We deliver urgent parts and samples to sites without road access, and we inspect those sites on the same flight.
We need a six-rotor drone with a closed cargo box and a camera, carried in a van and prepared by one person.

1. Cargo: 9.5 kg in the closed box. Parcels measure up to 240 x 190 x 95 mm and are loaded from behind.
2. Take-off mass with full cargo: 32 kg at most.
3. Thrust: at least 1.8 times the take-off weight with full cargo, for gusts and climbing.
4. Endurance: at least 10 minutes' hover with full cargo, with a fifth of the charge left.
5. Size ready to fly: at most 2.7 m across the rotor tips and 700 mm high.
6. Size for transport: it stands on its own gear inside a circle of 1.25 m, the free floor of our van. One person folds and unfolds it without tools.
7. Turnaround: battery and cargo are changed without tools. A battery can't be connected the wrong way round. The crew can cut the aircraft's power from outside.
8. Camera: stabilised, looking from straight down to 25 degrees above level, and 130 degrees to each side of straight ahead.
9. Landing: on short grass and gravel, with at least 40 mm free under the box. It must survive a landing with full cargo at twice its weight, taken on one side of the gear.
10. Weather: rain in flight, 0 to 40 °C. Electronics and cargo stay dry.
11. Volume: 300 aircraft a year.

**Design reasoning**

**What the loads come to**

I budget 22.5 kg for the aircraft with battery and empty box, which leaves 9.5 kg under the 32 kg limit. Adding up all the pieces, with tubes and plates in aluminium, gives about 25.4 kg, so I size everything for 34.9 kg, or 342 N.

Each rotor hovers at 57 N. For the arm I take 150 N per rotor, above the 118 N expected at full speed. For landing I take 684 N on one side, 342 N a leg, plus 0.3 of that as drag along the skid.

**Cargo under battery, both near the middle**

Battery and box could lie one behind the other. With a 240 mm parcel and a 250 mm battery, the box would sit about 125 mm off centre, and unloading it would move the balance by 47 mm (9.5 x 125 / 25.4). Stacked, the box is 10 mm off centre and the shift is 4 mm. The stack sets the height: box from 50 mm above the floor, battery cage above it, arm axes at 528 mm. The battery sits 35 mm aft to offset the camera in front.

**Rotors large enough for the hover**

Induced power falls as diameter grows. A 610 mm propeller would need about 26 % more than the 767 mm one I choose, and would cut the hover from 11.7 to 9.3 minutes. Rotor axes lie 825 mm from the centre, so neighbouring discs clear by 58 mm.

At 2,400 rpm a rotor needs about 2.1 N·m, against 2.5 N·m rated. At 3,500 rpm it needs about 4.3 N·m, against a 5 N·m peak. These are estimates for the thrust stand. A direct-drive outrunner covers both, so there is no reducer.

Two 6001 bearings carry the shaft, and the lower retainer takes the lift. For the lift alone, an equivalent load of 1.7 x 150 = 255 N against a 5.1 kN rating gives (5,100 / 255)³ = 8,000 million turns.

The blades are moulded in glass-filled nylon and fold on 6 mm shoulder screws between two aluminium plates.

**Arms that fold sideways**

Folding down looks tidier. With the hinge 33 mm below the tube, though, the rotor axis would end 30 mm above the floor (495 - 465), and the 45 mm pod radius would hit it. So the arms swing 115 degrees sideways, each into a clip on its neighbour.

At the pivot, the bending is 150 N x 0.465 m = 70 N·m. The pivot alone would take it as 3.2 kN on bushes 22 mm apart, or 89 MPa on each 6 x 6 mm bush. A threaded collar therefore squeezes both hinge halves on a 1:10 taper and shares the bending; how much, and what the nylon then sees when warm and damp, must be worked out. The collar is of the same PA6-GF30 as the halves, so heat and damp change them alike. An O-ring keeps it from turning loose.

The tubes are 40 x 1.5 mm aluminium 6061-T6. Where they leave the hub they see 150 x 665 / 1,683 = 59 MPa. At the hinge's cross holes the net stress is 53 MPa, about 160 MPa at the hole's edge. A 30 mm tube would bend 2.5 times as far.

**Hub and pods**

Two ribbed PA6-GF30 halves clamp the six tubes with 18 bolts. The power board lies in their central well, with foam between the halves, and a moulded canopy covers the electronics. Moulding gives ribs, bolt wells and saddles in one step, and each moulded piece of the arm joints is needed 1,800 times a year. Walls along the draw need draft, and the hinge's socket needs side cores.

Pod bases and covers are die-cast. The speed controller lies flat on the finned cover, which is its heat sink. Posts, bells and shafts are turned, because bearing and shaft seats need it.

**Legs that aren't drilled where they bend most**

Each leg is a 20 x 1.5 mm tube splayed 20 degrees. Its foot load has a cross component of 117 N, which makes 38 N·m at the upper rung, 325 mm up: 101 MPa. A 6 mm cross hole there would raise this to 172 MPa net and about 515 MPa at its edge, roughly the yield of 7075-T6. So the upper rung and cross beam are held by a pinched clamp, and pins are used only at the skid, the lower rung and the hub.

Two 10 mm aluminium beams hang in these clamps and carry both cage and box.

**Cage, box and camera**

The cage is laser-cut 5052 sheet on four square posts. The box is rotationally moulded in HDPE, which suits a hollow shell at 300 a year. Its rear hatch is 220 x 108 mm. The lid stands 1 mm off the wall on its hinge leaf, and a flat seal in that gap would need a wider rim at the hinge and a stiffer lid. So a ring of closed-cell foam on the lid is cut 1.5 mm larger than the hatch all round and presses outward against its edge. Sealant fills the 1 mm step at the hinge leaf's edge under the ring, beds the hinge's rivets and the lid screw's nut, and fills the rivets' hollow stems. The nut is closed at its end.

The camera's yoke and shells are printed in PA12 powder, since their cable ways and undercuts would need several cores. Each gimbal motor gives 0.1 N·m, enough to hold a 0.3 kg ball with its balance 34 mm off the axis. Hard stops 15 degrees beyond each range protect the leads.

**Power and leads**

A 12-cell, 22 Ah pack slides in from behind onto a floating socket. A stud blocks it when reversed, and a bar with two thumb screws holds it. Each pole passes an anti-spark plug on the cage's side; pulling either cuts the drives. The plugs lie inside the ring of propellers, so the radio must be set to stop, and these stand still, before anyone reaches in to pull or fit one.

Hover takes about 90 A and full thrust about 290 A. The main connectors carry 150 A continuously and 300 A for 30 seconds, so the flight controller reads the battery's current and allows more than 150 A for 30 seconds only. The two main leads run side by side to keep their field low at the compass. Arm leads run inside the tubes, with loose turns that give the 50 mm drawn out by folding.

Stators, magnet rings, controllers, bearings, battery, connectors, gimbal motors and camera block are bought.

**Building and servicing it**

The short inner arms go into the lower hub half and are plugged in, and the upper half closes over them. Leg frames follow, then cage and box as one unit, then outer arms and pods. Electronics, camera, canopy and battery come next; propellers and anti-spark plugs are last. A balanced propeller comes off as one piece with five screws. Four screws open a pod to reach its controller.

**Check against the brief**

The changes asked for here aren't in the model below yet; weight, seals, power cut, split battery, camera question, blade run and the other sums and tests hold up its release.

1. Cargo: the box takes the 240 x 190 x 95 mm parcel through its 220 x 108 mm hatch, with 270 mm of inside length up to the lid's foam ring. Carrying 9.5 kg breaks the mass limit below.
2. Take-off mass: missed, at about 34.9 kg. With 6.5 kg of cargo it stays within 32 kg. Carbon tubes and plates are the first place to save. That gives about 1.6 of the 2.9 kg needed (40 % of 4 kg), if carbon proves to hold at the drilled and riveted joints; battery, hub and pods must give the rest, and some hover time.
3. Thrust: 6 x 118 / 342 = 2.07 times the weight, for 30 seconds at a time, to be tested.
4. Endurance: 22 Ah x 0.8 / 90 A = 11.7 minutes, to be tested. If the battery alone gave the last 1.3 kg, 17.2 Ah (22 x 4.7 / 6) at 79 A (90 x (32 / 34.9)^1.5) would leave about 10.5 minutes, so the lighter packs must be tested too.
5. Ready to fly: met, 2,417 of 2,700 mm across the tips and about 616 of 700 mm high.
6. Folded: met, 1.10 of 1.25 m over the pods, without tools. It is slow: each of six collars needs 13 turns, and all arms must swing to 85 degrees before any is closed.
7. Turnaround: met for battery and cargo, with thumb screws on battery bar and lid and a reversal stud. The outside plugs can't be reached while propellers turn, so if the radio's stop fails, nothing cuts the power: a contactor with its own remote switch must be added.
8. Camera: met for travel, 90 degrees down, 30 up (25 asked) and 150 each way (130 asked). At 130 degrees to the side, a landing leg is already in the picture, and at 25 degrees up the front propellers are, but for a gap straight ahead. Question to the buyer: may the aircraft turn instead, and blades cross the picture? If not, the camera must move. Stabilising is to be tested.
9. Landing: 50 mm under the box as drawn, 40 asked; the sag of its 3 mm HDPE floor under 9.5 kg must be worked out. So must the leg, as the sum above leaves out the drag and the drilled section at the hub; the skids, the nylon sockets, tees and clamps and the hub's threaded inserts need a drop test.
10. Weather: missed for the battery's socket, as rain can blow through the cage's open vents. Each battery pack needs a socket that seals against it. The anti-spark plugs need a seal under their caps, as their holders open upward. The hatch has its foam ring: squeezed by 1.5 of its 15 mm, soft foam with a stiffness of about 60 kPa presses with 6 kPa, while a wind of 20 m/s presses with 0.24 kPa. Box, hub, pods and camera are to be tested in spray, motors and controllers at 40 °C, the battery's hover time at 0 °C.
11. Volume: the processes suit 300 a year, with 1,800 of each arm moulding; suppliers' capacity and assembly time aren't shown yet and must be settled.

Other weak spots are the single battery and the blades, whose stiffness when warm and damp rests on handbook values. Either could bring the aircraft down. The battery must become two separately fused packs, together lighter than this one, as point 2 asks, and each able to feed a landing alone; the blades need an overspeed run, damp and at 40 °C, or carbon if they fail it.

design.py (build123d, millimetres) builds the pieces and their assembly, and ends with product, the parts list, where each made piece names the folder of its shop programs. Its other words: bodies: what moves as one, the first standing still; joins: how the copies of a body hold; joints: a tree, each at 0 in the pose drawn; stops: copies that meet at the end of a range; cables: drawn only; order: each copy with the way it comes from, and how far; show: about six seconds of the product at work; carries: the load of its use; yearly: how many are made in a year; spec: the ratings, loads, sizes and flows of such a product; drives: what moves each axis; tools: tool points with their payload; balances: it walks, flies, swims or balances. Part 1 of 4:

FILE: design.py
"""Heavy-lift folding hexacopter with battery cage, ball camera and cargo box."""
import functools
import math

from build123d import *


# Layout
ARM_ANGLES = range(0, 360, 60)
ARM_Z = 528  # arm axes above the floor
ROTOR_R = 825
PROP_ANGLES = (115, 128, 44, 78, 143, 15)
DRAFT = 1
CORE_DRAFT = 0.6  # ribs and bores
LEAD_IN = 0.5
CLEAR = {2.5: 2.9, 3: 3.4, 4: 4.5, 5: 5.5}  # ISO 273 clearance holes
PITCH = {2.5: 0.45, 3: 0.5, 4: 0.7, 5: 0.8}

# Hub
HUB_FACE, HUB_FACE_HALF = 160, 36  # the face that an arm leaves by
HUB_NOTCH, NOSE_HALF = 150, 40
ARM_RIM_D = 43.4  # the bead round each arm
HUB_UP, HUB_DOWN = 28, 36
HUB_GAP = 0.2  # each half stops short of the arm axis, so the bolts squeeze the tubes
HUB_DRAFT, HUB_WALL, HUB_WEB = 1.5, 3.5, 3
RIB, RIB_RINGS, RIB_SIDE = 1.5, (80, 100, 120, 141), 28
WELL, CHANNEL_D = 58, 32  # central well and the cable ways into it
CLAMP_BOLT_R, CLAMP_SEAT = 149, 5.3
ROOT_BOLT_R, ROOT_SEAT = 100, 22.6
BARREL_D, CLAMP_BARREL, ROOT_BARREL = 6, 10, 45  # M4 sleeve nuts dowel the halves; the long one pegs the tube and keeps it from being crushed
HUB_WASHER = (4.3, 12, 1)  # ISO 7093; tightened to 1 N m, a bolt presses the nylon with 14 MPa
BOLT_WELL_D, BOLT_BOSS_D, INSERT_BOSS_D = 12.6, 16.4, 8.5
HUB_GASKET_T, HUB_GASKET_W, HUB_GASKET_END = 0.6, 5, 104  # foam, squeezed 33 % between the halves
BOARD_D, BOARD_T, BOARD_Z, BOARD_SCREW_R = 104, 3, -27, 45
XT60_R, XT60_PITCH, XT60_H, XT60_GRIP = 29, 7.2, 16, 6  # XT60 sockets
XT30_PITCH, AUX_LEAD_D = 5, 2  # the power module's supply
MAIN_PLUG, MAIN_PITCH, MAIN_LEAD_X = (34, 22, 18), 16, 5.2  # the battery's leads run side by side to a plug under the hub
MAIN_PIN_D, MAIN_PIN_PITCH, MAIN_PIN_ROWS = 2.2, 4, (3, 5)  # solder pins of each pole of its socket
FLOOR_HOLE, CAMERA_LEAD_Y, BOARD_NOTCH_D, AUX_Y = 16, -52, 12, -38
DRAIN_D, DRAIN_R = 3, 59
GRILLE_W, GRILLE_H, GRILLE_T, GRILLE_Z, GRILLE_SCREW_X = 80, 30, 3, -21, 35.5
TRAY_W, TRAY_L, TRAY_T = 66, 240, 1.5  # avionics plate
CONTROLLER, CONTROLLER_PAD_T = (46, 72, 18), 3

# Canopy
CANOPY_WALL, CANOPY_LAP, CANOPY_DRAFT = 2, 3.6, 2
SKIRT_Z, NOSE_Z, NOSE_FOOT, NOSE_ROOT = 22, -5, 47, 67
ROOF_X = (0, 45, 88, 106, 122, 142, 185)
ROOF = {0: (88, 85, 84, 80, 66, 55, 35), 50: (83, 80, 78, 73, 59, 49, 31), 100: (71, 69, 65, 59, 48, 40, 26),
        143: (54, 52, 47, 43, 34, 28, 18), 185: (30, 29, 24, 21, 14, 9, 0)}  # y: heights at ROOF_X
GRIP_D, GRIP_R, GRIP_TOP = 20, 155, 40  # finger grips in the skirt's four notches
CANOPY_SEAT, CANOPY_WELL_D = HUB_UP + 4, 7.4
SEAL_WASHER = (3.2, 7, 0.5)  # nylon M3, under the canopy's screws
SEAL_T, SEAL_OUT, SEAL_IN, SEAL_R = 5, 1.75, 3.25, 12  # the skirt squeezes the foam sideways by 29 %

# Arms
TUBE_D, TUBE_WALL = 40, 1.5
TUBE_START = 86
JOINT_R = 376  # the flange that the lock collar faces
PIVOT = (-16, -33)  # from that face and the arm axis
FOLD = 115  # until the tube lies in its neighbour's clip
SLEEVE_D, SLEEVE_L, OUTER_L = 47, 74, 76
THREAD_D, THREAD_PITCH, THREAD_START = 48, 2, 42  # M48 x 2; it begins where the bonded tube has taken over the bending
TONGUE_L, TONGUE_D, SCARF = 30, 51, 0.06  # the halves overlap on a sloping scarf, which the collar squeezes shut on a 1:10 taper
SLEEVE_STOP, OUTER_STOP = 24, 33  # where the tubes end in the hinge halves
FLANGE_D, FLANGE_T = 56, 3.5
LUG_BACK, LUG_REACH, LUG_GAP, LUG_TOP = 30, 43, 14, 25
KNUCKLE_D, KNUCKLE_HALF = 15, 12.9
SHOULDER_D, SHOULDER_HOLE = 6, 6.1  # ISO 7379 shoulder screws carry the arms and the blades
BUSH_D, PIVOT_SEAT = 8, 20
CROSS_BOLTS, CROSS_SEAT = (-62, -40), 22.5
LIMITER = (4.5, 0.5, 2 * CROSS_SEAT)  # ISO 13337 pins round the cross bolts keep them from crushing the tube: diameter, wall, length
RIVET_HOLE = 3.3  # for 3.2 mm blind rivets
TUBE_RIVET_X, TUBE_RIVET_Z, RIVET_WELL_D = 60, 22.4, 6  # two countersunk rivets under the thread lock the bonded tube and leave its bore clear
LOOM_Y, ARM_LEAD_D, SIGNAL_D = -8.8, 5, 2.4  # the arm's leads run on the pivot's side, clear of the cross pins
LOOM = [(0, -2.55, ARM_LEAD_D), (0, 2.55, ARM_LEAD_D), (-3, 0, SIGNAL_D)]  # place in the loom and diameter of each lead
BUNG_D, BUNG_HOLE, BUNG_T = 38, 10.2, 5
COLLAR_L, COLLAR_D, COLLAR_LIP_D, COLLAR_STEP, COLLAR_END_D = 69, 55, 59, 57, 52
COLLAR_RIBS, COLLAR_RIB_D, COLLAR_RIB_W = 12, 56.6, 3
TAKE_UP = 5  # the tight collar stands this far off the flange, which takes up 0.5 on the diameter
TURNS_TO_FOLD, TURNS_TO_FREE = 13, 36  # the collar clears the scarf, then the outer hinge half
RING_BORE, RING_CORD, GROOVE_D, GROOVE_Z, GROOVE_W = 49.5, 2, 53.3, 3, 2.65  # the O-ring in the collar's mouth is squeezed 19 % on the taper
CLIP_AT, CLIP_ANGLE, CLIP_T, CLIP_JAW, CLIP_BOLTS = (-15, 34), 12, 14, 58.4, (-6.5, 6.5)
JAW_T, BARB, BARB_X, JAW_L = 5.6, 1.9, 17.5, 25  # from the centre of the jaw's round; the barbs hold a folded arm with about 65 N

# Motor pods, from the rotor axis at the height of the arm axis
POD_D, POD_TOP, POD_BOTTOM = 90, 8, -14
POD_WALL, DECK_Z = 3.5, 3
CLAMP_END, CLAMP_STOP, CLAMP_SLIT_END, CLAMP_BORE = -103, -50, -53, 40.1
EAR_X, EAR_Y, EAR_TOP, EAR_BOTTOM = (-95, -68), 28.5, 6, -10
LOCATOR_X, LOCATOR_Z = -82, 25
COVER_D, COVER_H, COVER_END_D = 89, 8, 70
COVER_T, COVER_SCREW_R, FINS, FIN_PITCH, FIN_T = 2, 39, 6, 6, 1.4  # the finned cover is the speed controller's heat sink
GASKET_T, GASKET_SQUEEZE, GASKET_OPENING, GASKET_R = 1, 0.15, 70, 21
ESC_SCREW_R, ESC_SPREADER_T, ESC_POTTING, PHASE_Y, PHASE_HOLE = 28, 1.5, 6, -31, 12
ESC_TAP = (3, 5.3, 6.2)  # thread, its depth and the drill's
ESC_PLUG_Z, ESC_INLET_X, ESC_OUTLET, ESC_SIGNAL, MR60_PITCH = 10, -16, (4, 19), (-22, -12), 6  # the mouths of its three sockets
BEARING = (12, 28, 8)  # 6001
BEARING_SEAT_D, SHAFT_SEAT_D = 27.98, 12.04  # 28 N7; the shaft is pressed into the bell cap's 12 H7
BEARING_Z, SPACER_L = 6, 9
PILOT_D, POST_FOOT_D, POST_SCREW_R, DECK_HOLE = 32, 50, 19, 25
STATOR_D, STATOR_BORE, STATOR_H, STATOR_Z, SLOTS, MAGNETS = 83, 46, 18, 16, 36, 40
BELL_Z, BELL_SEAM, BELL_TOP, BELL_BOSS_D, BELL_BOSS_TOP = 9.5, 38, 44, 34, 52
BELL_SEAT, BELL_SEAT_D = 40, 18  # where the cap rests on its spacer
FAN_SLOTS, FAN_W, FAN_R, FAN_TOP = 12, 10, 29, 41.5  # radial slots under the closed top pump air up through the winding
BELL_BORE, BELL_SPIGOT, SHAFT_HEAD_D, SHAFT_HEAD_T = 87, 3, 16, 3
RETAINER_D, RETAINER_T = 17, 3
PROP_PILOT, PROP_SCREW_R = 10, 11.5  # 10 mm pilot and 4 x M4 on a 23 mm circle, as on 30 inch propellers
BLADE_HINGE_R, PROP_PLATE_T, PROP_CAP_T, PROP_END_D = 35, 5, 4, 19
ROOT_T, ROOT_D, ROOT_EYE_D, ROOT_RIM_T, SLIP_D, SLIP_T = 7, 24, 18.4, 4.6, 18, 1
GATE_FLAT = 0.3  # behind the blade's eye, where its gate is cut off
BLADE_BUSH = (6, 10, 6)  # ISO 4379
DISC_SPRING, DISC_FITTED = (6.2, 12.5, 0.5), 0.6  # DIN 2093, 0.85 high when free: it presses the root between its washers with 280 N
DISCS, DISC_WELL_D, DISC_WELL = 3, 13, 1.2  # stacked in series in a well of the cap, they take up the tolerances of the clamp
BLADE_SHOULDER_L, BLADE_HOLE = 16, 5.1  # a blade's 1800 N at full speed bends the shoulder with 215 MPa
BLADE_LAG, BLADE_LEAD = 124, 141  # a folded blade ends against a clamp plate
BLADE_Z = BELL_BOSS_TOP + PROP_PLATE_T + SLIP_T + ROOT_T / 2
PROP_CAP_Z = BLADE_Z + ROOT_T / 2 + SLIP_T
# 30.2 x 11 inch blade: station from the hinge, leading edge, trailing edge, pitch angle, thickness, edge thickness
# Its thick neck and inner half keep it from twisting and fluttering
BLADE = [(5, 9.5, 9.5, 0, 6.2, 5.6), (20, 10.5, 10.5, 2, 6.4, 5.6), (40, 16, 22, 13, 6.4, 3.2), (65, 23, 38, 19, 6.2, 1.3), (95, 25, 41, 17.5, 5.8, 1.2), (140, 24, 39, 14.5, 4.8, 1.2),
         (190, 22, 35, 11.5, 3.9, 1.1), (240, 19, 30, 9.5, 3.2, 1), (285, 15, 25, 8.5, 2.7, 1), (320, 11, 20, 7.5, 2.2, 1), (340, 4, 16, 7, 1.8, 1), (348.5, -3, 13, 7, 1.4, 1)]
CAMBER = 0.06  # of the chord

# Landing gear; lengths run up the leg from the skid's axis
SKID_X, SKID_Z, SKID_L, SKID_D = 285, 14, 496, 18
LEG_D, LEG_WALL, LEG_Y, SPLAY = 20, 1.5, 68, 20
LEG_FOOT, LEG_TOP, RUNGS = 12, 497, (136, 325)
FOOT_PIN, SOCKET_PIN, SOCKET_MOUTH = 32, 478, 464
TEE_HALF, TEE_D, TEE_SEAT, RUNG_STOP = 20, 25, 13, 13
LEG_PIN = (6, 0.75, 2 * TEE_SEAT)  # ISO 13337, flush in every tee and socket
FORK_REACH, FORK_HALF = 23, 8.5  # the clamps at the upper rungs hold the cross beams in forks, so no leg is drilled where it bends most
PINCH_X, PINCH_Y, PINCH_HALF, PINCH_SLIT = 9, 16, 4.5, 1.5
SOCKET_D, SOCKET_FLANGE_T = 27, 4
SOCKET_SCREWS = ((100, -23), (100, 23), (84, 0))  # x from the hub's centre, y from the leg
CAP_END = 5

# Cage
CAGE_Y, CAGE_W, CAGE_L, CAGE_Z = 10, 184, 300, 297
PLATE_T, PANEL_T = 2, 1.5
CLINCH_HOLE, STANDOFF_HOLE, FERRULE_HOLE = 4.2, 7.1, 7.9  # for self-clinching M3 nuts, M4 standoffs and M4 captive screws
POST, POST_H, POST_X, POST_Y = 10, 120, 85, 143
SIDE_SCREW_Z, FRONT_SCREW_Z = 40, 30  # above and below the middle of a post
PAD_H, PAD_W, PAD_OUT, PAD_STEP, PAD_IN, PAD_SEAT, DECK_SCREW_X = 8, 22, 10, 39, 53, 3.5, 38
DECK_W, DECK_GROMMET, MAIN_GROMMET, MAIN_GROMMET_Y = 176, 20, 40, -8  # each cable hole passes its plug
BEAM_T, BEAM_H, BEAM_BOLT_X, BEAM_SCREW_X = 10, 26, 70, 50
BEAM_EYE, BEAM_TAP = 4.2, (4, 11.5, 14)
RAIL, RAIL_SINK, RAIL_SCREW_Y = (16, 250, 4), 0.5, 75  # the screws' heads lie this far under the battery
BATTERY = (156, 250, 104)  # 2 mm clear of each post
BATTERY_KEY_X, BATTERY_KEY_L = 30, 10  # a stud off the middle runs in the pack's groove and stops a pack that is the wrong way round
BAR_PAD, BAR_GROOVE = (140, 20, 6), 6  # the foam on the bar is squeezed 33 % and holds the pack in its socket
BAR_H, BAR_T, CONTACT_X, CONTACT_Z, DOCK_H = 24, 4, 11, 17, 32
DATA_PINS, DATA_PITCH, DATA_PIN_D, DATA_PIN_L = 3, 6, 2, 6  # CAN high, low and ground, between the battery's poles; they mate last
GUIDE_Y, GUIDE_L, GUIDE_H, GUIDE_PLAY, GUIDE_PITCH = -80, 32, 22, 1, 18  # two guides hold the battery's front corners down
GUIDE_LAND, GUIDE_RAMP, GUIDE_TIP = 12, 20, 1.2  # ramps lead the pack in from the side panels
KEY_Y, KEY_Z, KEY_SLANT, KEY_SCREW_Y, KEY_FLANGE_T = -106, 352, 32, 17, 4.5
KEY_SECTION, KEY_BACK, KEY_MATE, KEY_MOUTH, KEY_END = (13, 24), -4, 28, 40, 58  # anti-spark connectors in the slanted holders
KEY_LEDGE, KEY_PIN, KEY_PIN_AT = 1, (3, 0.6, 20), 11  # a ledge takes the plug's pull and an ISO 8752 cross pin its push

# Cargo box
BOX_W, BOX_L, BOX_H, BOX_Z, BOX_R, BOX_WALL = 300, 280, 160, 50, 10, 3
HOOD = [(150, 136, 124, 20), (182, 104, 100, 20), (221, 95, 95, 20)]  # height, half width, half length, corner radius
BOX_PAD, BOX_PAD_Y = (44, 24, 4), -116  # raised pad at the foot of the hood
VENT_Y, VENT_Z, VENT_D = -120, 94, 12
HATCH_W, HATCH_H, HATCH_R = 220, 108, 8  # in the rear wall
LID_H, LID_HINGE_X, LID_SCREW_X, LID_OPEN, LID_TURNS = 124, 115, 122, 165, 8
HATCH_SEAL_W, HATCH_SEAL_T, HATCH_SQUEEZE = 15, 8, 1.5  # the hatch's edge squeezes the foam sideways by 10 %
LEAF_W, LEAF_T, LEAF_L, LEAF_HOLE_X, LEAF_PITCH, LEAF_KNUCKLE = 16, 1, 120, 9.1, 60, 4.5  # piano hinge 32 x 1
STRIP = (160, 16, 5)
CAPTIVE_L, FERRULE_H = 11.5, 7.5  # captive screws of the lid and the battery bar

# Camera, from the centre of its ball
CAMERA_Y, CAMERA_Z = -257, 292
BALL_R, BALL_HALF, BALL_FACE, WINDOW_D = 48, 33, 42, 42
BALL_WALL, BALL_SPLIT, BALL_SCREW_Z, BALL_BOSS_X, BLOCK_SCREW_Z, BLOCK_SEAT = 2, 18, 36, 27, 25, -20
CHEEK_IN, CHEEK_OUT, CHEEK_R, CHEEK_CAP_H = 34, 41, 34, 12
CHEEK_SCREW_R, CHEEK_SEAT = 25.5, 3
YOKE_W, YOKE_TOP, NECK_D, NECK_TOP = 36, 58, 30, 70
GIMBAL_D, GIMBAL_ROTOR_H, GIMBAL_EAR, GIMBAL_SHAFT, GIMBAL_FLAT, GIMBAL_SCREW = 35, 6, 21.5, 10, 4.2, 9.5
GIMBAL_SHAFT_L = 8
TRUNNION_BEARING, TRUNNION_SEAT_D = (8, 16, 5), 15.95  # 688, pressed in
SET_SCREW_X, SET_SCREW_L = 29, 12  # two set screws under the rear shell hold the ball on its shafts
PAN, TILT_DOWN, TILT_UP, OVERRUN = 150, 90, 30, 15  # stops this far past each range keep the unpowered head from winding up its leads
PAN_PIN, PAN_STOP_R, PAN_LUG_H = (3, 0.6, 8), 20.5, 3  # a lug behind the yoke's neck meets an ISO 8752 pin in the gimbal plate
TILT_PEG_D, TILT_PEG_H, TILT_STOP_R, TILT_PEG_ANGLE = 4, 3, 32, -40  # a peg on the rear shell runs in a rebate of the left cheek
SHELF_Z, SHELF_W, SHELF_NOSE, DAMPER_H, DAMPER_PITCH = 60, 58, 30, 10, 42
BRACKET_T, BRACKET_W, BRACKET_R, BRACKET_DROP, BRACKET_SKIRT, BRACKET_RISE = 3, 86, 10, 31, (42, 107), 42
BRACKET_SCREWS = [(x, z) for x in (-20, 20) for z in (17, 35)]
BRACKET_BACK = CAGE_Y - CAGE_L / 2 - CAMERA_Y

UP = (Align.CENTER, Align.CENTER, Align.MIN)
DOWN = (Align.CENTER, Align.CENTER, Align.MAX)


def tan(degrees):
    return math.tan(math.radians(degrees))


def polar(r, angle, side=0):
    """The point r along a ray at that angle, and side to the left of it."""
    c, s = math.cos(math.radians(angle)), math.sin(math.radians(angle))
    return (r * c - side * s, r * s + side * c)


def ring_of(r, count, start=0):
    return [polar(r, start + 360 * k / count) for k in range(count)]


def corners(x, y):
    return [(x, y), (-x, y), (-x, -y), (x, -y)]


def outline(points, plane=Plane.XY):
    """A closed polygon as a face on that plane."""
    return plane * Face(Wire.make_polygon(points))


def inset(points, by):
    """An anticlockwise polygon with every side moved inward."""
    moved = []
    for before, here, after in zip(points[-1:] + points[:-1], points, points[1:] + points[:1]):
        a, b = (Vector(here) - Vector(before)).normalized(), (Vector(after) - Vector(here)).normalized()
        way = Vector(-a.Y - b.Y, a.X + b.X) * (by / (1 + a.dot(b)))
        moved.append((here[0] + way.X, here[1] + way.Y))
    return moved


def drafted(points, z0, z1, angle):
    """A prism on that polygon which narrows from z0 to z1 by its draft."""
    foot = [(x, y, z0) for x, y in points]
    head = [(x, y, z1) for x, y in inset(points, abs(z1 - z0) * tan(angle))]
    sides = [[foot[k - 1], foot[k], head[k], head[k - 1]] for k in range(len(points))]
    return Solid(Shell([Face(Wire.make_polygon(face)) for face in (foot, head, *sides)]))


def pin(d, z0, z1, angle=DRAFT):
    """A boss or core pin: d across at z0, widening toward z1 by its draft."""
    with BuildPart() as cone:
        revolve(outline([(0, z0), (d / 2, z0), (d / 2 + abs(z1 - z0) * tan(angle), z1), (0, z1)], Plane.XZ), Axis.Z)
    return cone.part


def socket_profile(d, floor, mouth):
    """Half section, as (along, radius), of a drafted socket for a bonded tube, with its lead-in."""
    way = math.copysign(1, mouth - floor)
    r = d / 2 + 0.05
    wide = r + abs(mouth - floor) * tan(CORE_DRAFT)
    return [(floor, r), (mouth - way * 0.6, wide), (mouth, wide + 0.5)]


NOSE_Y = (HUB_FACE - NOSE_HALF / 2) / math.sin(math.radians(60))
HUB_QUARTER = [polar(HUB_FACE, 0, HUB_FACE_HALF), polar(HUB_NOTCH, 30), polar(HUB_FACE, 60, -HUB_FACE_HALF), (NOSE_HALF, NOSE_Y)]
HUB_REAR = HUB_QUARTER + [(-x, y) for x, y in reversed(HUB_QUARTER)]
HUB_PLAN = HUB_REAR + [(-x, -y) for x, y in HUB_REAR]
CLAMP_BOLTS = [polar(CLAMP_BOLT_R, a, side) for a in ARM_ANGLES for side in (-RIB_SIDE, RIB_SIDE)]
ROOT_BOLTS = ring_of(ROOT_BOLT_R, 6)
CANOPY_SCREWS = corners(*polar(RIB_RINGS[3], 60, 37)) + corners(RIB_RINGS[2], RIB_RINGS[2] * tan(30))
TRAY_SCREWS = corners(*polar(RIB_RINGS[1], 60, RIB_SIDE))
BOARD_SCREWS = corners(*polar(BOARD_SCREW_R, 30))
LEG_SCREWS = [(sx * x, sy * LEG_Y + y) for sx in (1, -1) for sy in (-sx, sx) for x, y in SOCKET_SCREWS]
MAIN_PINS = [(MAIN_PITCH / 2 + at.position.X, at.position.Y) for at in GridLocations(MAIN_PIN_PITCH, MAIN_PIN_PITCH, *MAIN_PIN_ROWS)]  # of the plus pole
CLIP_HOLES = [(CLIP_AT[0] + polar(u, CLIP_ANGLE)[0], CLIP_AT[1] + polar(u, CLIP_ANGLE)[1]) for u in CLIP_BOLTS]
EAR_SCREWS = [(x, y) for x in EAR_X for y in (-EAR_Y, EAR_Y)]
POST_SCREWS, COVER_SCREWS, ESC_SCREWS, PROP_SCREWS = ring_of(POST_SCREW_R, 4, 45), ring_of(COVER_SCREW_R, 4, 45), ring_of(ESC_SCREW_R, 3, 60), ring_of(PROP_SCREW_R, 4, 45)
BLADE_BOLTS, PHASE_LEADS = ring_of(BLADE_HINGE_R, 2), ring_of(2.6, 3)


# ---------------------------------------------------------------- hub and canopy

def hexagon(apothem):
    return ring_of(apothem / math.cos(math.radians(30)), 6, 30)


def hub_quarter(height, barrel_hole):
    """A quarter of what both hub halves share: web, outer wall, well wall, tube saddles, ribs and bolt bosses. The ribs point to +z."""
    root, arms = RIB / 2 + height * tan(CORE_DRAFT), [Rot(0, 0, a) for a in ARM_ANGLES[:2]]
    spoke = extrude(outline([(-root, 1), (root, 1), (RIB / 2, height + 1), (-RIB / 2, height + 1)], Plane.YZ.offset(WELL - 5)), HUB_FACE, dir=(1, 0, 0), mode=Mode.PRIVATE)
    saddle = revolve(outline([(WELL - 5, 0), (WELL - 5, CHANNEL_D / 2 + HUB_WEB), (TUBE_START - 7.5, CHANNEL_D / 2 + HUB_WEB), (TUBE_START - 6, TUBE_D / 2 + HUB_WEB),
                              (HUB_FACE, TUBE_D / 2 + HUB_WEB), (HUB_FACE, 0)]), Axis.X, mode=Mode.PRIVATE)
    seat = revolve(outline([(WELL - 8, 0), (WELL - 8, CHANNEL_D / 2), (TUBE_START - 4, CHANNEL_D / 2), (TUBE_START - 3, TUBE_D / 2 - 2), (TUBE_START - 0.2, TUBE_D / 2 - 2),
                            (TUBE_START, TUBE_D / 2), (HUB_FACE + 5, TUBE_D / 2), (HUB_FACE + 5, 0)]), Axis.X, mode=Mode.PRIVATE)
    rim = revolve(outline([(HUB_FACE - 1, TUBE_D / 2 - 1), (HUB_FACE - 1, ARM_RIM_D / 2), (HUB_FACE + 1.5, ARM_RIM_D / 2), (HUB_FACE + 3.5, TUBE_D / 2 - 1)]), Axis.X, mode=Mode.PRIVATE)
    with BuildPart() as pockets:
        add(drafted(inset(HUB_PLAN, HUB_WALL), HUB_GAP + HUB_WEB, height + 0.5, -CORE_DRAFT))
        Box(2 * HUB_FACE, 2 * HUB_FACE, 2 * height, align=Align.MIN, mode=Mode.INTERSECT)
        add(drafted(hexagon(WELL + 2.5), 1, height + 1, DRAFT), mode=Mode.SUBTRACT)
        with Locations(*arms):
            add(saddle, mode=Mode.SUBTRACT)
        with Locations(*first_quarter(CLAMP_BOLTS + ROOT_BOLTS)):
            add(pin(BOLT_BOSS_D, height + 1, 1, CORE_DRAFT), mode=Mode.SUBTRACT)
        with Locations(*[Rot(0, 0, a) for a in (0, 30, 60, 90)], *[arm * Pos(0, side) for arm in arms for side in (RIB_SIDE, -RIB_SIDE)]):
            add(spoke, mode=Mode.SUBTRACT)
        add([ring_rib(apothem, root, height + 1) for apothem in RIB_RINGS], mode=Mode.SUBTRACT)
    with BuildPart() as quarter:
        add(drafted(HUB_PLAN, HUB_GAP, height, HUB_DRAFT))
        with Locations(*arms):
            add(rim)
        with Locations((0, 0, HUB_GAP)):
            Box(2 * HUB_FACE, 2 * HUB_FACE, 2 * height, align=Align.MIN, mode=Mode.INTERSECT)
        with Locations(*arms):
            add(seat, mode=Mode.SUBTRACT)
        for places, floor in BOLT_SEATS:
            with Locations(*first_quarter(places)):
                add([pin(barrel_hole, floor, 0, CORE_DRAFT), pin(BOLT_WELL_D, floor, height + 1, CORE_DRAFT)], mode=Mode.SUBTRACT)
        add(pockets.part, mode=Mode.SUBTRACT)
    return quarter.part


def first_quarter(places):
    return [(x, y) for x, y in places if x > -1 and y > -1]


def ring_rib(apothem, root, height):
    with BuildPart() as rib:
        add(drafted(hexagon(apothem + root), 1, height, CORE_DRAFT))
        add(drafted(hexagon(apothem - root), 1, height, -CORE_DRAFT), mode=Mode.SUBTRACT)
    return rib.part


BOLT_SEATS = ((CLAMP_BOLTS, CLAMP_SEAT), (ROOT_BOLTS, ROOT_SEAT))


def make_upper_hub():
    with BuildPart() as hub:
        add(hub_quarter(HUB_UP, BARREL_D + 0.2))
        add(drafted(hexagon(WELL), 0, HUB_UP + 1, DRAFT), mode=Mode.SUBTRACT)
        for places, top in ((CANOPY_SCREWS, CANOPY_SEAT), (TRAY_SCREWS, HUB_UP)):
            with Locations(*first_quarter(places)):  # bosses for M3 heat-set inserts
                add(pin(INSERT_BOSS_D, top, 1, CORE_DRAFT))
                add(insert_hole(3, top, top - 12), mode=Mode.SUBTRACT)
                add(pin(4.5, top - 14.5, 0), mode=Mode.SUBTRACT)
        mirror(about=Plane.XZ)
        mirror(about=Plane.YZ)
    return hub.part


def insert_hole(d, top, floor):
    """The seat of a heat-set insert, d + 1 across, and the room for the screw's tip below it."""
    with BuildPart() as hole:
        revolve(outline([(0, top), (d / 2 + 0.54, top), (d / 2 + 0.46, top - 2 * d - 1), (d / 2 + 0.2, floor), (0, floor)], Plane.XZ), Axis.Z)
    return hole.part


def make_lower_hub(drilled=True):
    """Drawn ribs up; it is fitted turned over about y."""
    floor = HUB_DOWN - HUB_WEB
    with BuildPart() as hub:
        add(hub_quarter(HUB_DOWN, BARREL_D - 0.08))
        add(drafted(hexagon(WELL), 0, floor, DRAFT), mode=Mode.SUBTRACT)
        with Locations(polar(DRAIN_R, 30)):
            add(pin(DRAIN_D, HUB_DOWN, floor - 1), mode=Mode.SUBTRACT)
        with Locations(*first_quarter(LEG_SCREWS)):
            add(pin(INSERT_BOSS_D + 1.5, HUB_DOWN, 1, CORE_DRAFT))
            add(insert_hole(4, HUB_DOWN, HUB_DOWN - 16), mode=Mode.SUBTRACT)
            add(pin(5, HUB_DOWN - 19, 0), mode=Mode.SUBTRACT)
        with Locations(*first_quarter(BOARD_SCREWS)):
            add(pin(7, -BOARD_Z, floor + 1))
            add(pin(2.3, floor + 1.5, -BOARD_Z, CORE_DRAFT), mode=Mode.SUBTRACT)
        with Locations((GRILLE_SCREW_X, NOSE_Y - HUB_WALL)):  # backs a screw of the grille
            add(pin(4.4, HUB_DOWN, 1, CORE_DRAFT))
        mirror(about=Plane.XZ)
        mirror(about=Plane.YZ)
        add(drafted(corners(MAIN_PLUG[0] / 2 + 0.5, MAIN_PLUG[1] / 2 + 0.5), HUB_DOWN, floor - 1, -DRAFT), mode=Mode.SUBTRACT)
        with Locations((0, CAMERA_LEAD_Y)):
            add(pin(FLOOR_HOLE, HUB_DOWN, floor - 1), mode=Mode.SUBTRACT)
        if drilled:
            with Locations(*GRILLE_PILOTS):
                Cylinder(0.9, 16, mode=Mode.SUBTRACT)
    return hub.part


GRILLE_PLACE = Pos(0, -NOSE_Y - (GRILLE_Z + HUB_GAP) * tan(HUB_DRAFT), GRILLE_Z) * Rot(90 + HUB_DRAFT, 0, 0)
GRILLE_PILOTS = [Rot(0, 180, 0) * GRILLE_PLACE * Pos(x, 0) for x in (-GRILLE_SCREW_X, GRILLE_SCREW_X)]
SKIRT_LINE = [(-220, SKIRT_Z), (-NOSE_ROOT, SKIRT_Z), (-NOSE_FOOT, NOSE_Z), (NOSE_FOOT, NOSE_Z), (NOSE_ROOT, SKIRT_Z), (220, SKIRT_Z)]


def canopy_body(wall):
    """The canopy as a solid, less that wall all over: the hub's plan under a crowned roof with two shoulder ridges."""
    sections = []
    for y in sorted({*ROOF, *(-y for y in ROOF)}):
        right = [(x, y, z - wall * 1.1) for x, z in zip(ROOF_X, ROOF[abs(y)])]
        crown = [(-x, y, z) for x, y, z in reversed(right[1:])] + right
        sides = Wire.make_polygon([crown[-1], (ROOF_X[-1], y, -40), (-ROOF_X[-1], y, -40), crown[0]], close=False)
        sections.append(Face(Wire([Edge.make_spline(crown, parameters=[p[0] for p in crown]), *sides.edges()])))
    with BuildPart() as body:
        add(drafted(inset(HUB_PLAN, wall - CANOPY_LAP), NOSE_Z - 2, 100, CANOPY_DRAFT))
        creases = [e for e in body.edges() if e.bounding_box().size.Z > 50]
        fillet(creases, 12)
        loft(sections, mode=Mode.INTERSECT)
        roof = body.faces().sort_by(Axis.Z)[-1]
        fillet(roof.edges(), 4 - wall)
    return body.part


def finger_grips(wall):
    with BuildPart() as grip:
        add(pin(GRIP_D - 2 * wall, GRIP_TOP - wall, SKIRT_Z - 1, CANOPY_DRAFT))
        fillet(grip.edges().sort_by(Axis.Z)[-1], 6 - wall)
    return [Pos(x, y) * grip.part for x, y in corners(*polar(GRIP_R, 30))]


def make_canopy():
    with BuildPart() as cores:  # the grips are cored from below, so the wall that the seal lies on is unbroken
        add(finger_grips(CANOPY_WALL))
        add(drafted(inset(HUB_PLAN, -2.8), SKIRT_Z - 2, GRIP_TOP, -DRAFT), mode=Mode.SUBTRACT)
    with BuildPart() as room:
        add(canopy_body(CANOPY_WALL))
        with Locations(*CANOPY_SCREWS):
            add(pin(CANOPY_WELL_D + 3, CANOPY_SEAT, 100), mode=Mode.SUBTRACT)
    with BuildPart() as canopy:
        add([canopy_body(0), *finger_grips(0)])
        add([room.part, cores.part], mode=Mode.SUBTRACT)
        extrude(outline([*SKIRT_LINE, (220, -40), (-220, -40)], Plane.XZ), 220, both=True, mode=Mode.SUBTRACT)
        with Locations(*CANOPY_SCREWS):
            add(pin(CANOPY_WELL_D, CANOPY_SEAT + CANOPY_WALL, 100), mode=Mode.SUBTRACT)
            add(pin(CLEAR[3], CANOPY_SEAT - 1, CANOPY_SEAT + 4), mode=Mode.SUBTRACT)
    return canopy.part


def make_canopy_seal():
    with BuildPart() as seal:
        with BuildSketch():
            Polygon(*inset(HUB_PLAN, -SEAL_OUT), align=None)
            fillet(vertices(), SEAL_R)
            Polygon(*inset(HUB_PLAN, SEAL_IN), align=None, mode=Mode.SUBTRACT)
        extrude(amount=SEAL_T)
    return seal.part


def hub_gasket_plan():
    """A band that runs round a corner of the well and ends along the tubes on both sides of it."""
    side, front = TUBE_D / 2 - 0.2, WELL + 1
    half = [(front, side), (HUB_GASKET_END, side), (HUB_GASKET_END, side + HUB_GASKET_W), (front + HUB_GASKET_W, side + HUB_GASKET_W)]
    corner = lambda x: (x, x * tan(30))
    return [corner(front), *half, corner(front + HUB_GASKET_W), *[polar(x, 60, -y) for x, y in reversed(half)]]


def make_hub_gasket():
    with BuildPart() as gasket:
        with BuildSketch():
            Polygon(*hub_gasket_plan(), align=None)
        extrude(amount=HUB_GASKET_T)
    return gasket.part


def make_grille():
    with BuildPart() as grille:
        with BuildSketch():
            RectangleRounded(GRILLE_W, GRILLE_H, 3)
            with GridLocations(8, 0, 8, 1):
                SlotOverall(GRILLE_H - 7, 4, rotation=90, mode=Mode.SUBTRACT)
            with GridLocations(2 * GRILLE_SCREW_X, 0, 2, 1):
                Circle(1.3, mode=Mode.SUBTRACT)
        extrude(amount=GRILLE_T)
    return grille.part


def make_avionics_plate():
    with BuildPart() as plate:
        with BuildSketch():
            RectangleRounded(TRAY_W, TRAY_L, 8)
            with Locations(*TRAY_SCREWS):
                Circle(CLEAR[3] / 2, mode=Mode.SUBTRACT)
        extrude(amount=TRAY_T)
    return plate.part


def make_controller_pad():
    with BuildPart() as pad:
        with BuildSketch():
            RectangleRounded(CONTROLLER[0] - 4, CONTROLLER[1] - 4, 4)
        extrude(amount=CONTROLLER_PAD_T)
    return pad.part


def make_power_board():
    with BuildPart() as board:
        with BuildSketch():
            Circle(BOARD_D / 2)
            with Locations(*BOARD_SCREWS):
                Circle(1.6, mode=Mode.SUBTRACT)
            with Locations((0, CAMERA_LEAD_Y)):  # the camera's leads pass here
                Circle(BOARD_NOTCH_D / 2, mode=Mode.SUBTRACT)
            with PolarLocations(0, 2), Locations(*MAIN_PINS):
                Circle(MAIN_PIN_D / 2, mode=Mode.SUBTRACT)
            with PolarLocations(XT60_R, len(ARM_ANGLES)), GridLocations(0, XT60_PITCH, 1, 2):  # XT60 pins
                Circle(2.25, mode=Mode.SUBTRACT)
        extrude(amount=BOARD_T)
    return board.part


# ---------------------------------------------------------------- arms

INNER_TUBE_L = JOINT_R - SLEEVE_STOP - TUBE_START
OUTER_TUBE_L = ROTOR_R + CLAMP_STOP - JOINT_R - OUTER_STOP
# Cross holes in the tubes: place along the tube, diameter, whether through both walls
INNER_TUBE_HOLES = [(ROOT_BOLT_R - TUBE_START, BARREL_D + 0.1, True), *[(JOINT_R + x - TUBE_START, LIMITER[0], True) for x in CROSS_BOLTS]]
OUTER_TUBE_HOLES = [(TUBE_RIVET_X - OUTER_STOP, RIVET_HOLE, True), (OUTER_TUBE_L + LOCATOR_X - CLAMP_STOP, 4.2, False)]


def tube(d, wall, length, holes=()):
    """A sawn tube along x, with holes drilled from above."""
    with BuildPart() as piece:
        with BuildSketch(Plane.YZ):
            Circle(d / 2)
            Circle(d / 2 - wall, mode=Mode.SUBTRACT)
        extrude(amount=length)
        for x, hole, through in holes:
            with Locations((x, 0, d / 2)):
                Cylinder(hole / 2, d if through else d / 2, align=DOWN, mode=Mode.SUBTRACT)
    return piece.part


def make_inner_tube():
    return tube(TUBE_D, TUBE_WALL, INNER_TUBE_L, INNER_TUBE_HOLES)


def make_outer_tube():
    return tube(TUBE_D, TUBE_WALL, OUTER_TUBE_L, OUTER_TUBE_HOLES)


def make_arm_bung():
    """Shuts an end of the inner tube against rain and guides the leads, which are bedded in silicone; the knife cut that lets them in is not drawn"""
    with BuildPart() as bung:
        with BuildSketch():
            Circle(BUNG_D / 2)
            with Locations((LOOM_Y, 0)):
                Circle(BUNG_HOLE / 2, mode=Mode.SUBTRACT)
        extrude(amount=BUNG_T)
    return bung.part


def scarf(x):
    """Where the two hinge halves meet, across the arm."""
    return (x - TONGUE_L / 2) * SCARF


def taper(x):
    """Radius of the two closed hinge halves, and of the collar's bore on them."""
    return (TONGUE_D - (TONGUE_D - THREAD_D) * x / TONGUE_L) / 2


def lug_gap(side):
    """Section, across the arm, of the drafted gap between the upper and the lower lug on that side."""
    rise = lambda y: LUG_GAP + (y - 27) * tan(CORE_DRAFT)
    return [(side * 8, -rise(8)), (side * 60, -rise(60)), (side * 60, rise(60)), (side * 8, rise(8))]


LUG_PLAN = [(-LUG_BACK, -26), (-25, -LUG_REACH), (-7, -LUG_REACH), (-1, -34), (-1, LUG_REACH), (-27, LUG_REACH - 3), (-LUG_BACK, 26)]
INNER_PASSAGE = [(-SLEEVE_STOP, 18.5), (-SLEEVE_STOP + 2, 20.1), (TONGUE_L, 20.7)]
END_PLAY = 0.3  # between the tip of each half and the other's shoulder
TONGUE_TIP = TONGUE_L - END_PLAY
WINDOW_BACK = -21  # the outer half's link passes the barrel in front of this


def make_inner_hinge():
    with BuildPart() as lug:
        add(drafted(LUG_PLAN, 0, LUG_TOP, DRAFT))
        add(drafted(inset(LUG_PLAN, 2.8), LUG_GAP + 4, LUG_TOP, -DRAFT), mode=Mode.SUBTRACT)
        with Locations(PIVOT):
            add(pin(12, PIVOT_SEAT, LUG_GAP))
        with Locations(*CLIP_HOLES):
            add(pin(10.8, LUG_TOP, LUG_GAP))
        for side in (-1, 1):
            extrude(outline(lug_gap(side), Plane.YZ), 40, both=True, mode=Mode.SUBTRACT)
    with BuildPart() as window:
        extrude(outline(lug_gap(-1), Plane.YZ), 40, both=True)
        extrude(outline([(WINDOW_BACK, 0), (WINDOW_BACK - 2, -60), (5, -60), (5, 0)]), 20, both=True, mode=Mode.INTERSECT)
    with BuildPart() as hinge:
        revolve(outline([(-SLEEVE_L, 0), (-SLEEVE_L, SLEEVE_D / 2), (-LUG_BACK - 4, SLEEVE_D / 2), (-LUG_BACK - 2, THREAD_D / 2), (-FLANGE_T - 1, THREAD_D / 2), (-FLANGE_T + 0.5, FLANGE_D / 2),
                         (0, FLANGE_D / 2), (0, taper(0)), (TONGUE_TIP, taper(TONGUE_TIP)), (TONGUE_TIP, 0)]), Axis.X)
        extrude(outline([(0, scarf(0)), (TONGUE_L, scarf(TONGUE_L)), (TONGUE_L, -30), (0, -30)]), 30, both=True, mode=Mode.SUBTRACT)
        add(window.part, mode=Mode.SUBTRACT)
        add([lug.part, lug.part.mirror(Plane.XY)])
        revolve(outline([(-SLEEVE_L, 0), *reversed(socket_profile(TUBE_D, -SLEEVE_STOP, -SLEEVE_L)), *INNER_PASSAGE, (TONGUE_L, 0)]), Axis.X, mode=Mode.SUBTRACT)
        for way in (1, -1):
            with Locations(*[(x, 0) for x in CROSS_BOLTS]):
                add(pin(8, way * CROSS_SEAT, way * 30, 10), mode=Mode.SUBTRACT)
                add(pin(LIMITER[0] + 0.1, way * 18, way * 30, CORE_DRAFT), mode=Mode.SUBTRACT)
            with Locations(*CLIP_HOLES):
                add(pin(CLEAR[3] - 0.2, way * 12, way * 30, CORE_DRAFT), mode=Mode.SUBTRACT)
            with Locations(PIVOT):
                add(pin(SHOULDER_D, way * 12, way * 30, CORE_DRAFT), mode=Mode.SUBTRACT)
        with Locations(*CLIP_HOLES):  # wells for the heads, traps for the M3 nuts
            add(pin(6, CROSS_SEAT, 30), mode=Mode.SUBTRACT)
            add(drafted(ring_of(3.3, 6), -CROSS_SEAT, -30, -DRAFT), mode=Mode.SUBTRACT)
    return hinge.part


OUTER_PASSAGE = [(-12, 22.6), (3, 20.4), (OUTER_STOP - 3, 20.1), (OUTER_STOP - 1.2, 18.2), (OUTER_STOP, 17.7)]  # its bell mouth covers the tube's sawn end
LINK_PLAN = [(-19, -27), (-13, -39), (0, -32), (6, -25), (6, -14), (-3, -14), (-6, -19.5)]
LINK_CORE, LINK_CORE_R = [(-12.2, -28.6), (-8.8, -33), (-2.8, -30), (-2.8, -23.4)], 1.5  # it leaves an even wall from the knuckle to the tongue, which carries the pivot's pull
TUBE_RIVETS = [Rot(a, 0, 0) * Pos(TUBE_RIVET_X, 0, TUBE_RIVET_Z) for a in (0, 180)]


def rivet_seat():
    """A drilled well whose point is the countersink for the rivet's head, which ends on z = 0."""
    r, hole = RIVET_WELL_D / 2, RIVET_HOLE / 2
    with BuildPart() as seat:
        revolve(outline([(0, 3), (r, 3), (r, 0), (hole, (hole - r) / tan(59)), (hole, -6), (0, -6)], Plane.XZ), Axis.Z)
    return seat.part


def make_outer_hinge(drilled=True):
    with BuildPart() as link:
        for way in (1, -1):
            add(drafted(LINK_PLAN, 0, way * KNUCKLE_HALF, DRAFT))
            with Locations(PIVOT):
                add(pin(KNUCKLE_D, way * KNUCKLE_HALF, 0))
                add(pin(BUSH_D - 0.8, 0, way * KNUCKLE_HALF, CORE_DRAFT), mode=Mode.SUBTRACT)
            with BuildSketch(Plane.XY.offset(way * 1.5)):
                Polygon(*LINK_CORE, align=None)
                fillet(vertices(), LINK_CORE_R)
            extrude(amount=way * KNUCKLE_HALF, taper=-DRAFT, mode=Mode.SUBTRACT)
        revolve(outline([(-0.5, 45), (END_PLAY, taper(END_PLAY)), (TONGUE_L, THREAD_D / 2 - 2), (TONGUE_L, 45)]), Axis.X, mode=Mode.SUBTRACT)  # room for the collar
    with BuildPart() as hinge:
        revolve(outline([(END_PLAY, 0), (END_PLAY, taper(END_PLAY)), (TONGUE_L, THREAD_D / 2), (OUTER_L - 1.5, THREAD_D / 2), (OUTER_L, THREAD_D / 2 - 1.5), (OUTER_L, 0)]), Axis.X)
        extrude(outline([(0, scarf(0)), (TONGUE_L, scarf(TONGUE_L)), (TONGUE_L, 30), (0, 30)]), 30, both=True, mode=Mode.SUBTRACT)
        add(link.part)
        revolve(outline([(-12, 0), *OUTER_PASSAGE, *socket_profile(TUBE_D, OUTER_STOP, OUTER_L), (OUTER_L, 0)]), Axis.X, mode=Mode.SUBTRACT)
        if drilled:
            with Locations(PIVOT):
                Hole(BUSH_D / 2)
            with Locations(*TUBE_RIVETS):
                add(rivet_seat(), mode=Mode.SUBTRACT)
    return hinge.part


# Half sections of turned pieces are lists of (radius, height)
COLLAR_OUTSIDE = [(COLLAR_LIP_D / 2, 0), (COLLAR_LIP_D / 2 - 0.1, 7), (COLLAR_D / 2, 18), (COLLAR_D / 2 - 0.7, COLLAR_STEP), (COLLAR_END_D / 2, COLLAR_STEP + 1),
                  (COLLAR_END_D / 2 - 0.15, COLLAR_L - 0.6), (COLLAR_END_D / 2 - 0.7, COLLAR_L)]
COLLAR_MOUTH = [(taper(TAKE_UP) + 0.5, 0), (taper(TAKE_UP + 1), 1), (taper(TONGUE_L - 2), TONGUE_L - 2 - TAKE_UP), (taper(TONGUE_L - 2), THREAD_START)]


def collar_body(bore):
    """The ribbed grip round a bore of that half section."""
    with BuildPart() as rib:
        add(drafted([(25.5, -COLLAR_RIB_W / 2), (COLLAR_RIB_D / 2, -COLLAR_RIB_W / 2), (COLLAR_RIB_D / 2, COLLAR_RIB_W / 2), (25.5, COLLAR_RIB_W / 2)], 10, COLLAR_STEP - 2, CORE_DRAFT))
        chamfer(rib.edges().group_by(Axis.Z)[-1].sort_by(Axis.X)[-1], 0.7)
    with BuildPart() as collar:
        revolve(outline([*COLLAR_OUTSIDE, *reversed(bore)], Plane.XZ), Axis.Z)
        with PolarLocations(0, COLLAR_RIBS, 15):
            add(rib.part)
    return collar.part


def make_lock_collar():
    """Of the same nylon as the hinge, so that neither heat nor damp changes its grip."""
    with BuildPart() as collar:
        add(collar_body([*COLLAR_MOUTH, (THREAD_D / 2, THREAD_START), (THREAD_D / 2, COLLAR_L)]))
        with Locations((0, 0, GROOVE_Z)):
            Cylinder(GROOVE_D / 2, GROOVE_W, align=UP, mode=Mode.SUBTRACT)
    return collar.part


def clip_pins(way):
    """The two core pins that form the clip's bolt holes from that side."""
    return [Pos(u, 0) * Rot(-90, 0, 0) * pin(CLEAR[3] - 0.2, 0, way * 60, CORE_DRAFT) for u in CLIP_BOLTS]


def make_arm_clip():
    """A fork that snaps over the neighbour's folded tube; x runs from its bolts to the jaw, y is upright."""
    r, back = TUBE_D / 2, TUBE_D / 2 + JAW_T
    root = Vector(CLIP_JAW, 0) + polar(back, 120)
    with BuildPart() as clip:
        with BuildSketch():
            with BuildLine():
                Polyline((-10.5, 0), (-10.5, LUG_GAP), (root.X - (root.Y - LUG_GAP) / tan(30), LUG_GAP), root)
                RadiusArc(root, (CLIP_JAW, back), back)
                jaw = [(0, back), (BARB_X - 5, back), (BARB_X, back - BARB), (JAW_L - 2, back + 1), (JAW_L, back - 1.5), (BARB_X, r - BARB), (BARB_X - 5, r), (0, r)]
                Polyline(*[(CLIP_JAW + x, y) for x, y in jaw])
                RadiusArc((CLIP_JAW, r), (CLIP_JAW - r, 0), -r)
                mirror(about=Plane.XZ)
            make_face()
        extrude(amount=CLIP_T / 2, dir=(0, 0, 1))
        draft(clip.faces().filter_by(Axis.Z, reverse=True), Plane.XY, DRAFT)
        mirror(about=Plane.XY)
        grid = [[(x + u, y + v) for u, v in corners(3.4, 5)] for x in (14.4, 23.4) for y in (-6, 6)]
        last = [(29, 1), (35, 1), (39.6, 14.8), (29, 11)]
        for pocket in (corners(2.5, 11), *grid, last, [(x, -y) for x, y in reversed(last)]):
            add([drafted(pocket, s * CLIP_T / 2, s * 1.5, 3) for s in (1, -1)], mode=Mode.SUBTRACT)
        add(clip_pins(1) + clip_pins(-1), mode=Mode.SUBTRACT)
    return clip.part


# ---------------------------------------------------------------- motor pods and propellers

def clamp_core():
    """The tube's socket as cast, the clamp's slit, and the cable way into the pod."""
    with BuildPart() as core:
        revolve(outline([(CLAMP_END, 0), (CLAMP_END, 19.7), (CLAMP_STOP - 0.4, 18.5), (CLAMP_STOP - 0.4, 0)]), Axis.X)
        extrude(outline([(CLAMP_END, -1.6), (CLAMP_SLIT_END, -0.8), (CLAMP_SLIT_END, 0.8), (CLAMP_END, 1.6)], Plane.XZ), 40, both=True)
        with BuildSketch(Plane.YZ.offset(CLAMP_STOP - 1)):
            with Locations((0, -5)):
                RectangleRounded(33, 13, 5)
        extrude(amount=17, taper=2.5)
    return core.part

def pod_casting(stock=0.0):
    """The pod base as it leaves the die, with that stock on the motor's face."""
    r, sleeve = POD_D / 2, SLEEVE_D / 2
    with BuildPart() as clamp:
        bands = [p for x in EAR_X for p in ((x - 5, sleeve), (x - 3.5, sleeve + 1.2), (x + 3.5, sleeve + 1.2), (x + 5, sleeve))]
        revolve(outline([(CLAMP_END, 0), (CLAMP_END, sleeve), *bands, (-30, sleeve), (-30, 0)]), Axis.X)
        for height in (EAR_TOP, EAR_BOTTOM):
            with BuildSketch():
                with Locations(*[(x, 0) for x in EAR_X]):
                    SlotCenterToCenter(2 * EAR_Y, 11, rotation=90)
            extrude(amount=height, taper=2)
        with Locations((LOCATOR_X, 0)):
            add(pin(9, LOCATOR_Z, 15, 5))
        add(pin(POD_D + 3, POD_TOP + stock, 40, 2), mode=Mode.SUBTRACT)  # room for the bell
        add(pin(POD_D + 1, POD_BOTTOM, -40, 3), mode=Mode.SUBTRACT)  # and for the cover
    with BuildPart() as room:
        add(pin(POD_D - 2 * POD_WALL - 2, DECK_Z, POD_BOTTOM - 1, 2.2))
        fillet(room.edges().sort_by(Axis.Z)[-1], 1.5)
        with Locations(*COVER_SCREWS):
            add(pin(7, POD_BOTTOM - 1, DECK_Z, 2.2), mode=Mode.SUBTRACT)
    with BuildPart() as pod:
        revolve(outline([(0, POD_BOTTOM), (r - 0.4, POD_BOTTOM), (r, 0), (r - 0.3, POD_TOP + stock), (0, POD_TOP + stock)], Plane.XZ), Axis.Z)
        add(clamp.part)
        add(room.part, mode=Mode.SUBTRACT)
        add(clamp_core(), mode=Mode.SUBTRACT)
        add(pin(DECK_HOLE - 2, POD_TOP + 1, 0, 4), mode=Mode.SUBTRACT)
        with Locations((0, PHASE_Y)):
            add(pin(PHASE_HOLE, POD_TOP + 1, 0, 4), mode=Mode.SUBTRACT)
    return pod.part


def make_pod_base():
    with BuildPart() as pod:
        add(pod_casting())
        with Locations(Plane.YZ.offset(CLAMP_STOP)):
            Cylinder(CLAMP_BORE / 2, 60, align=DOWN, mode=Mode.SUBTRACT)
        with Locations(Plane.YZ.offset(CLAMP_END)):
            Cone(CLAMP_BORE / 2 + LEAD_IN, CLAMP_BORE / 2 - LEAD_IN, 2 * LEAD_IN, align=UP, mode=Mode.SUBTRACT)
        with Locations((0, 0, POD_TOP)):
            CounterBoreHole(DECK_HOLE / 2, PILOT_D / 2, POD_TOP - BEARING_Z, 8)
            with Locations(*POST_SCREWS):
                Hole(CLEAR[4] / 2, 8)
        with Locations(*EAR_SCREWS):
            Cylinder(CLEAR[4] / 2, EAR_TOP, align=UP, mode=Mode.SUBTRACT)
            Cylinder(2, -EAR_BOTTOM, align=DOWN, mode=Mode.SUBTRACT)
        with Locations((LOCATOR_X, 0, LOCATOR_Z)):
            Hole(2, 10)
        with Locations(*[(x, y, POD_BOTTOM) for x, y in COVER_SCREWS]):
            add(tapped(3, 8, 10), rotation=(180, 0, 0), mode=Mode.SUBTRACT)
    return pod.part


def tapped(d, thread, drilled):
    """A blind tapped hole down from z = 0, with the tap drill's run-on and point."""
    core = (d - PITCH[d]) / 2
    with BuildPart() as hole:
        revolve(outline([(0, 0), (d / 2, 0), (d / 2, -thread), (core, -thread), (core, -drilled), (0, -drilled - core / tan(59))], Plane.XZ), Axis.Z)
    return hole.part


UPPER_BEARING_Z = BEARING_Z + BEARING[2] + SPACER_L
POST_LIP, POST_TOP, POST_BASE = UPPER_BEARING_Z + BEARING[2], STATOR_Z + STATOR_H, BEARING_Z + 0.2
POST_SEAT_D = STATOR_BORE - 0.06  # bond line under the stator


def make_stator_post():
    with BuildPart() as post:
        revolve(outline([(BEARING_SEAT_D / 2 + 0.3, POST_BASE), (PILOT_D / 2 - 0.32, POST_BASE), (PILOT_D / 2 - 0.02, POST_BASE + 0.3), (PILOT_D / 2 - 0.02, POD_TOP), (POST_FOOT_D / 2, POD_TOP),
                         (POST_FOOT_D / 2, STATOR_Z), (POST_SEAT_D / 2, STATOR_Z), (POST_SEAT_D / 2, POST_TOP - 0.5), (POST_SEAT_D / 2 - 0.5, POST_TOP),
                         (DECK_HOLE / 2, POST_TOP), (DECK_HOLE / 2, POST_LIP), (BEARING_SEAT_D / 2, POST_LIP), (BEARING_SEAT_D / 2, POST_BASE + 0.3)], Plane.XZ), Axis.Z)
        with Locations(*[(x, y, POD_TOP) for x, y in POST_SCREWS]):
            add(tapped(4, 9, 12), rotation=(180, 0, 0), mode=Mode.SUBTRACT)
    return post.part


CAP_SPIGOT_D, CAP_RECESS_D = BELL_BORE + 0.09, BELL_BORE - 5  # pressed and bonded into the magnet ring
CAP_TOP = [(POD_D / 2, BELL_TOP - 1.5), (POD_D / 2 - 2.5, BELL_TOP), (BELL_BOSS_D / 2 + 3, BELL_TOP), (BELL_BOSS_D / 2, BELL_TOP + 3), (BELL_BOSS_D / 2, BELL_BOSS_TOP - 0.5), (BELL_BOSS_D / 2 - 0.5, BELL_BOSS_TOP)]


def make_bell_cap():
    """With its ring and shaft it is balanced to grade G6.3, by putty in the groove between magnets and spigot."""
    foot = BELL_SEAM - BELL_SPIGOT
    with BuildPart() as cap:
        revolve(outline([(0, BELL_SEAT), (BELL_SEAT_D / 2, BELL_SEAT), (BELL_SEAT_D / 2, BELL_SEAM), (CAP_RECESS_D / 2, BELL_SEAM), (CAP_RECESS_D / 2, foot), (CAP_SPIGOT_D / 2 - 0.4, foot),
                         (CAP_SPIGOT_D / 2, foot + 0.7), (CAP_SPIGOT_D / 2, BELL_SEAM), (POD_D / 2, BELL_SEAM), *CAP_TOP, (0, BELL_BOSS_TOP)], Plane.XZ), Axis.Z)
        with Locations((0, 0, BELL_BOSS_TOP)):
            CounterBoreHole(BEARING[0] / 2, SHAFT_HEAD_D / 2 + 0.1, SHAFT_HEAD_T)
            with Locations(*PROP_SCREWS):
                Hole(2)
        with BuildSketch(Plane.XY.offset(FAN_TOP)):
            with PolarLocations(POD_D / 2, FAN_SLOTS):
                SlotCenterToCenter(POD_D - 2 * FAN_R, FAN_W)
        extrude(amount=foot - FAN_TOP, mode=Mode.SUBTRACT)
    return cap.part


SHAFT_FOOT, SHAFT_NECK = BEARING_Z + 0.6, BELL_BOSS_TOP - SHAFT_HEAD_T  # the shaft ends short, so the retainer clamps the inner rings


def make_motor_shaft():
    r, pilot = BEARING[0] / 2, PROP_PILOT / 2 - 0.02
    with BuildPart() as shaft:
        revolve(outline([(0, SHAFT_FOOT), (r - 0.5, SHAFT_FOOT), (r, SHAFT_FOOT + 1), (r, BELL_SEAT), (SHAFT_SEAT_D / 2, BELL_SEAT), (SHAFT_SEAT_D / 2, SHAFT_NECK), (SHAFT_HEAD_D / 2, SHAFT_NECK),
                         (SHAFT_HEAD_D / 2, BELL_BOSS_TOP - 0.5), (pilot, BELL_BOSS_TOP - 0.5), (pilot, PROP_CAP_Z - 0.5), (pilot - 0.5, PROP_CAP_Z), (0, PROP_CAP_Z)], Plane.XZ), Axis.Z)
        with Locations((0, 0, PROP_CAP_Z)):
            add(tapped(4, 10, 12), mode=Mode.SUBTRACT)
        with Locations((0, 0, SHAFT_FOOT)):
            add(tapped(5, 11, 14), rotation=(180, 0, 0), mode=Mode.SUBTRACT)
    return shaft.part


INNER_SPACER, OUTER_SPACER = (BEARING[0] + 0.1, 16), (25, BEARING[1] - 0.2)  # bore, outside


def sleeve(bore, outside, length):
    with BuildPart() as piece:
        with BuildSketch():
            Circle(outside / 2)
            Circle(bore / 2, mode=Mode.SUBTRACT)
        extrude(amount=length)
    return piece.part


def make_inner_spacer():
    return sleeve(*INNER_SPACER, SPACER_L)


def make_outer_spacer():
    return sleeve(*OUTER_SPACER, SPACER_L)


def make_shaft_retainer():
    return sleeve(CLEAR[5], RETAINER_D, RETAINER_T)


def make_pod_gasket():
    with BuildPart() as gasket:
        with BuildSketch():
            Circle(COVER_D / 2)
            RectangleRounded(GASKET_OPENING, GASKET_OPENING, GASKET_R, rotation=45, mode=Mode.SUBTRACT)
            with Locations(*COVER_SCREWS):
                Circle(CLEAR[3] / 2, mode=Mode.SUBTRACT)
        extrude(amount=GASKET_T)
    return gasket.part


def make_pod_cover(drilled=True):
    """The speed controller lies flat on its inner face, z = 0, in thermal paste; the ring fins look up."""
    slope = (COVER_H - COVER_T) * tan(4)
    with BuildPart() as cover:
        add(pin(COVER_D - 0.2, COVER_T, 0, 3))
        for r in (COVER_END_D / 2 - k * FIN_PITCH for k in range(FINS)):
            revolve(outline([(r + slope, COVER_T), (r, COVER_H), (r - FIN_T, COVER_H), (r - FIN_T - slope, COVER_T)], Plane.XZ), Axis.Z)
        with Locations(*ESC_SCREWS):
            add(pin(6.4, COVER_H, COVER_T, 3))
        if drilled:
            with Locations(*COVER_SCREWS):
                Hole(CLEAR[3] / 2)
            with Locations(*ESC_SCREWS):
                add(tapped(*ESC_TAP), rotation=(180, 0, 0), mode=Mode.SUBTRACT)
    return cover.part


def clamp_bar(middle, end):
    """Outline of a propeller clamp plate: a round middle that tapers to the blade bolts."""
    lean = math.degrees(math.acos((middle - end) / 2 / BLADE_HINGE_R))
    (x0, y0), (x1, y1) = polar(middle / 2, lean), polar(end / 2, lean)
    with BuildSketch() as bar:
        with BuildLine():
            for s in (1, -1):
                ThreePointArc((-x0, s * y0), (0, s * middle / 2), (x0, s * y0))
                ThreePointArc((s * (BLADE_HINGE_R + x1), y1), (s * (BLADE_HINGE_R + end / 2), 0), (s * (BLADE_HINGE_R + x1), -y1))
            for a, b in zip(corners(x0, y0), corners(BLADE_HINGE_R + x1, y1)):
                Line(a, b)
        make_face()
    return bar.sketch


DISC_Z = PROP_CAP_Z + PROP_CAP_T - DISC_WELL
BLADE_BOLT_Z = DISC_Z + DISCS * DISC_FITTED - BLADE_SHOULDER_L
SHOULDER_SEAT = BELL_BOSS_TOP + PROP_PLATE_T - BLADE_BOLT_Z  # the shoulder stands this deep in the plate, and the nut tightens on metal, to 1.5 N m


def make_prop_plate():
    with BuildPart() as plate:
        extrude(clamp_bar(BELL_BOSS_D, PROP_END_D), PROP_PLATE_T, dir=(0, 0, 1))
        Hole(PROP_PILOT / 2)
        with Locations(*PROP_SCREWS):
            Hole(CLEAR[4] / 2)
        with Locations(*[(x, y, PROP_PLATE_T) for x, y in BLADE_BOLTS]):
            CounterBoreHole(BLADE_HOLE / 2, SHOULDER_D / 2, SHOULDER_SEAT)
    return plate.part
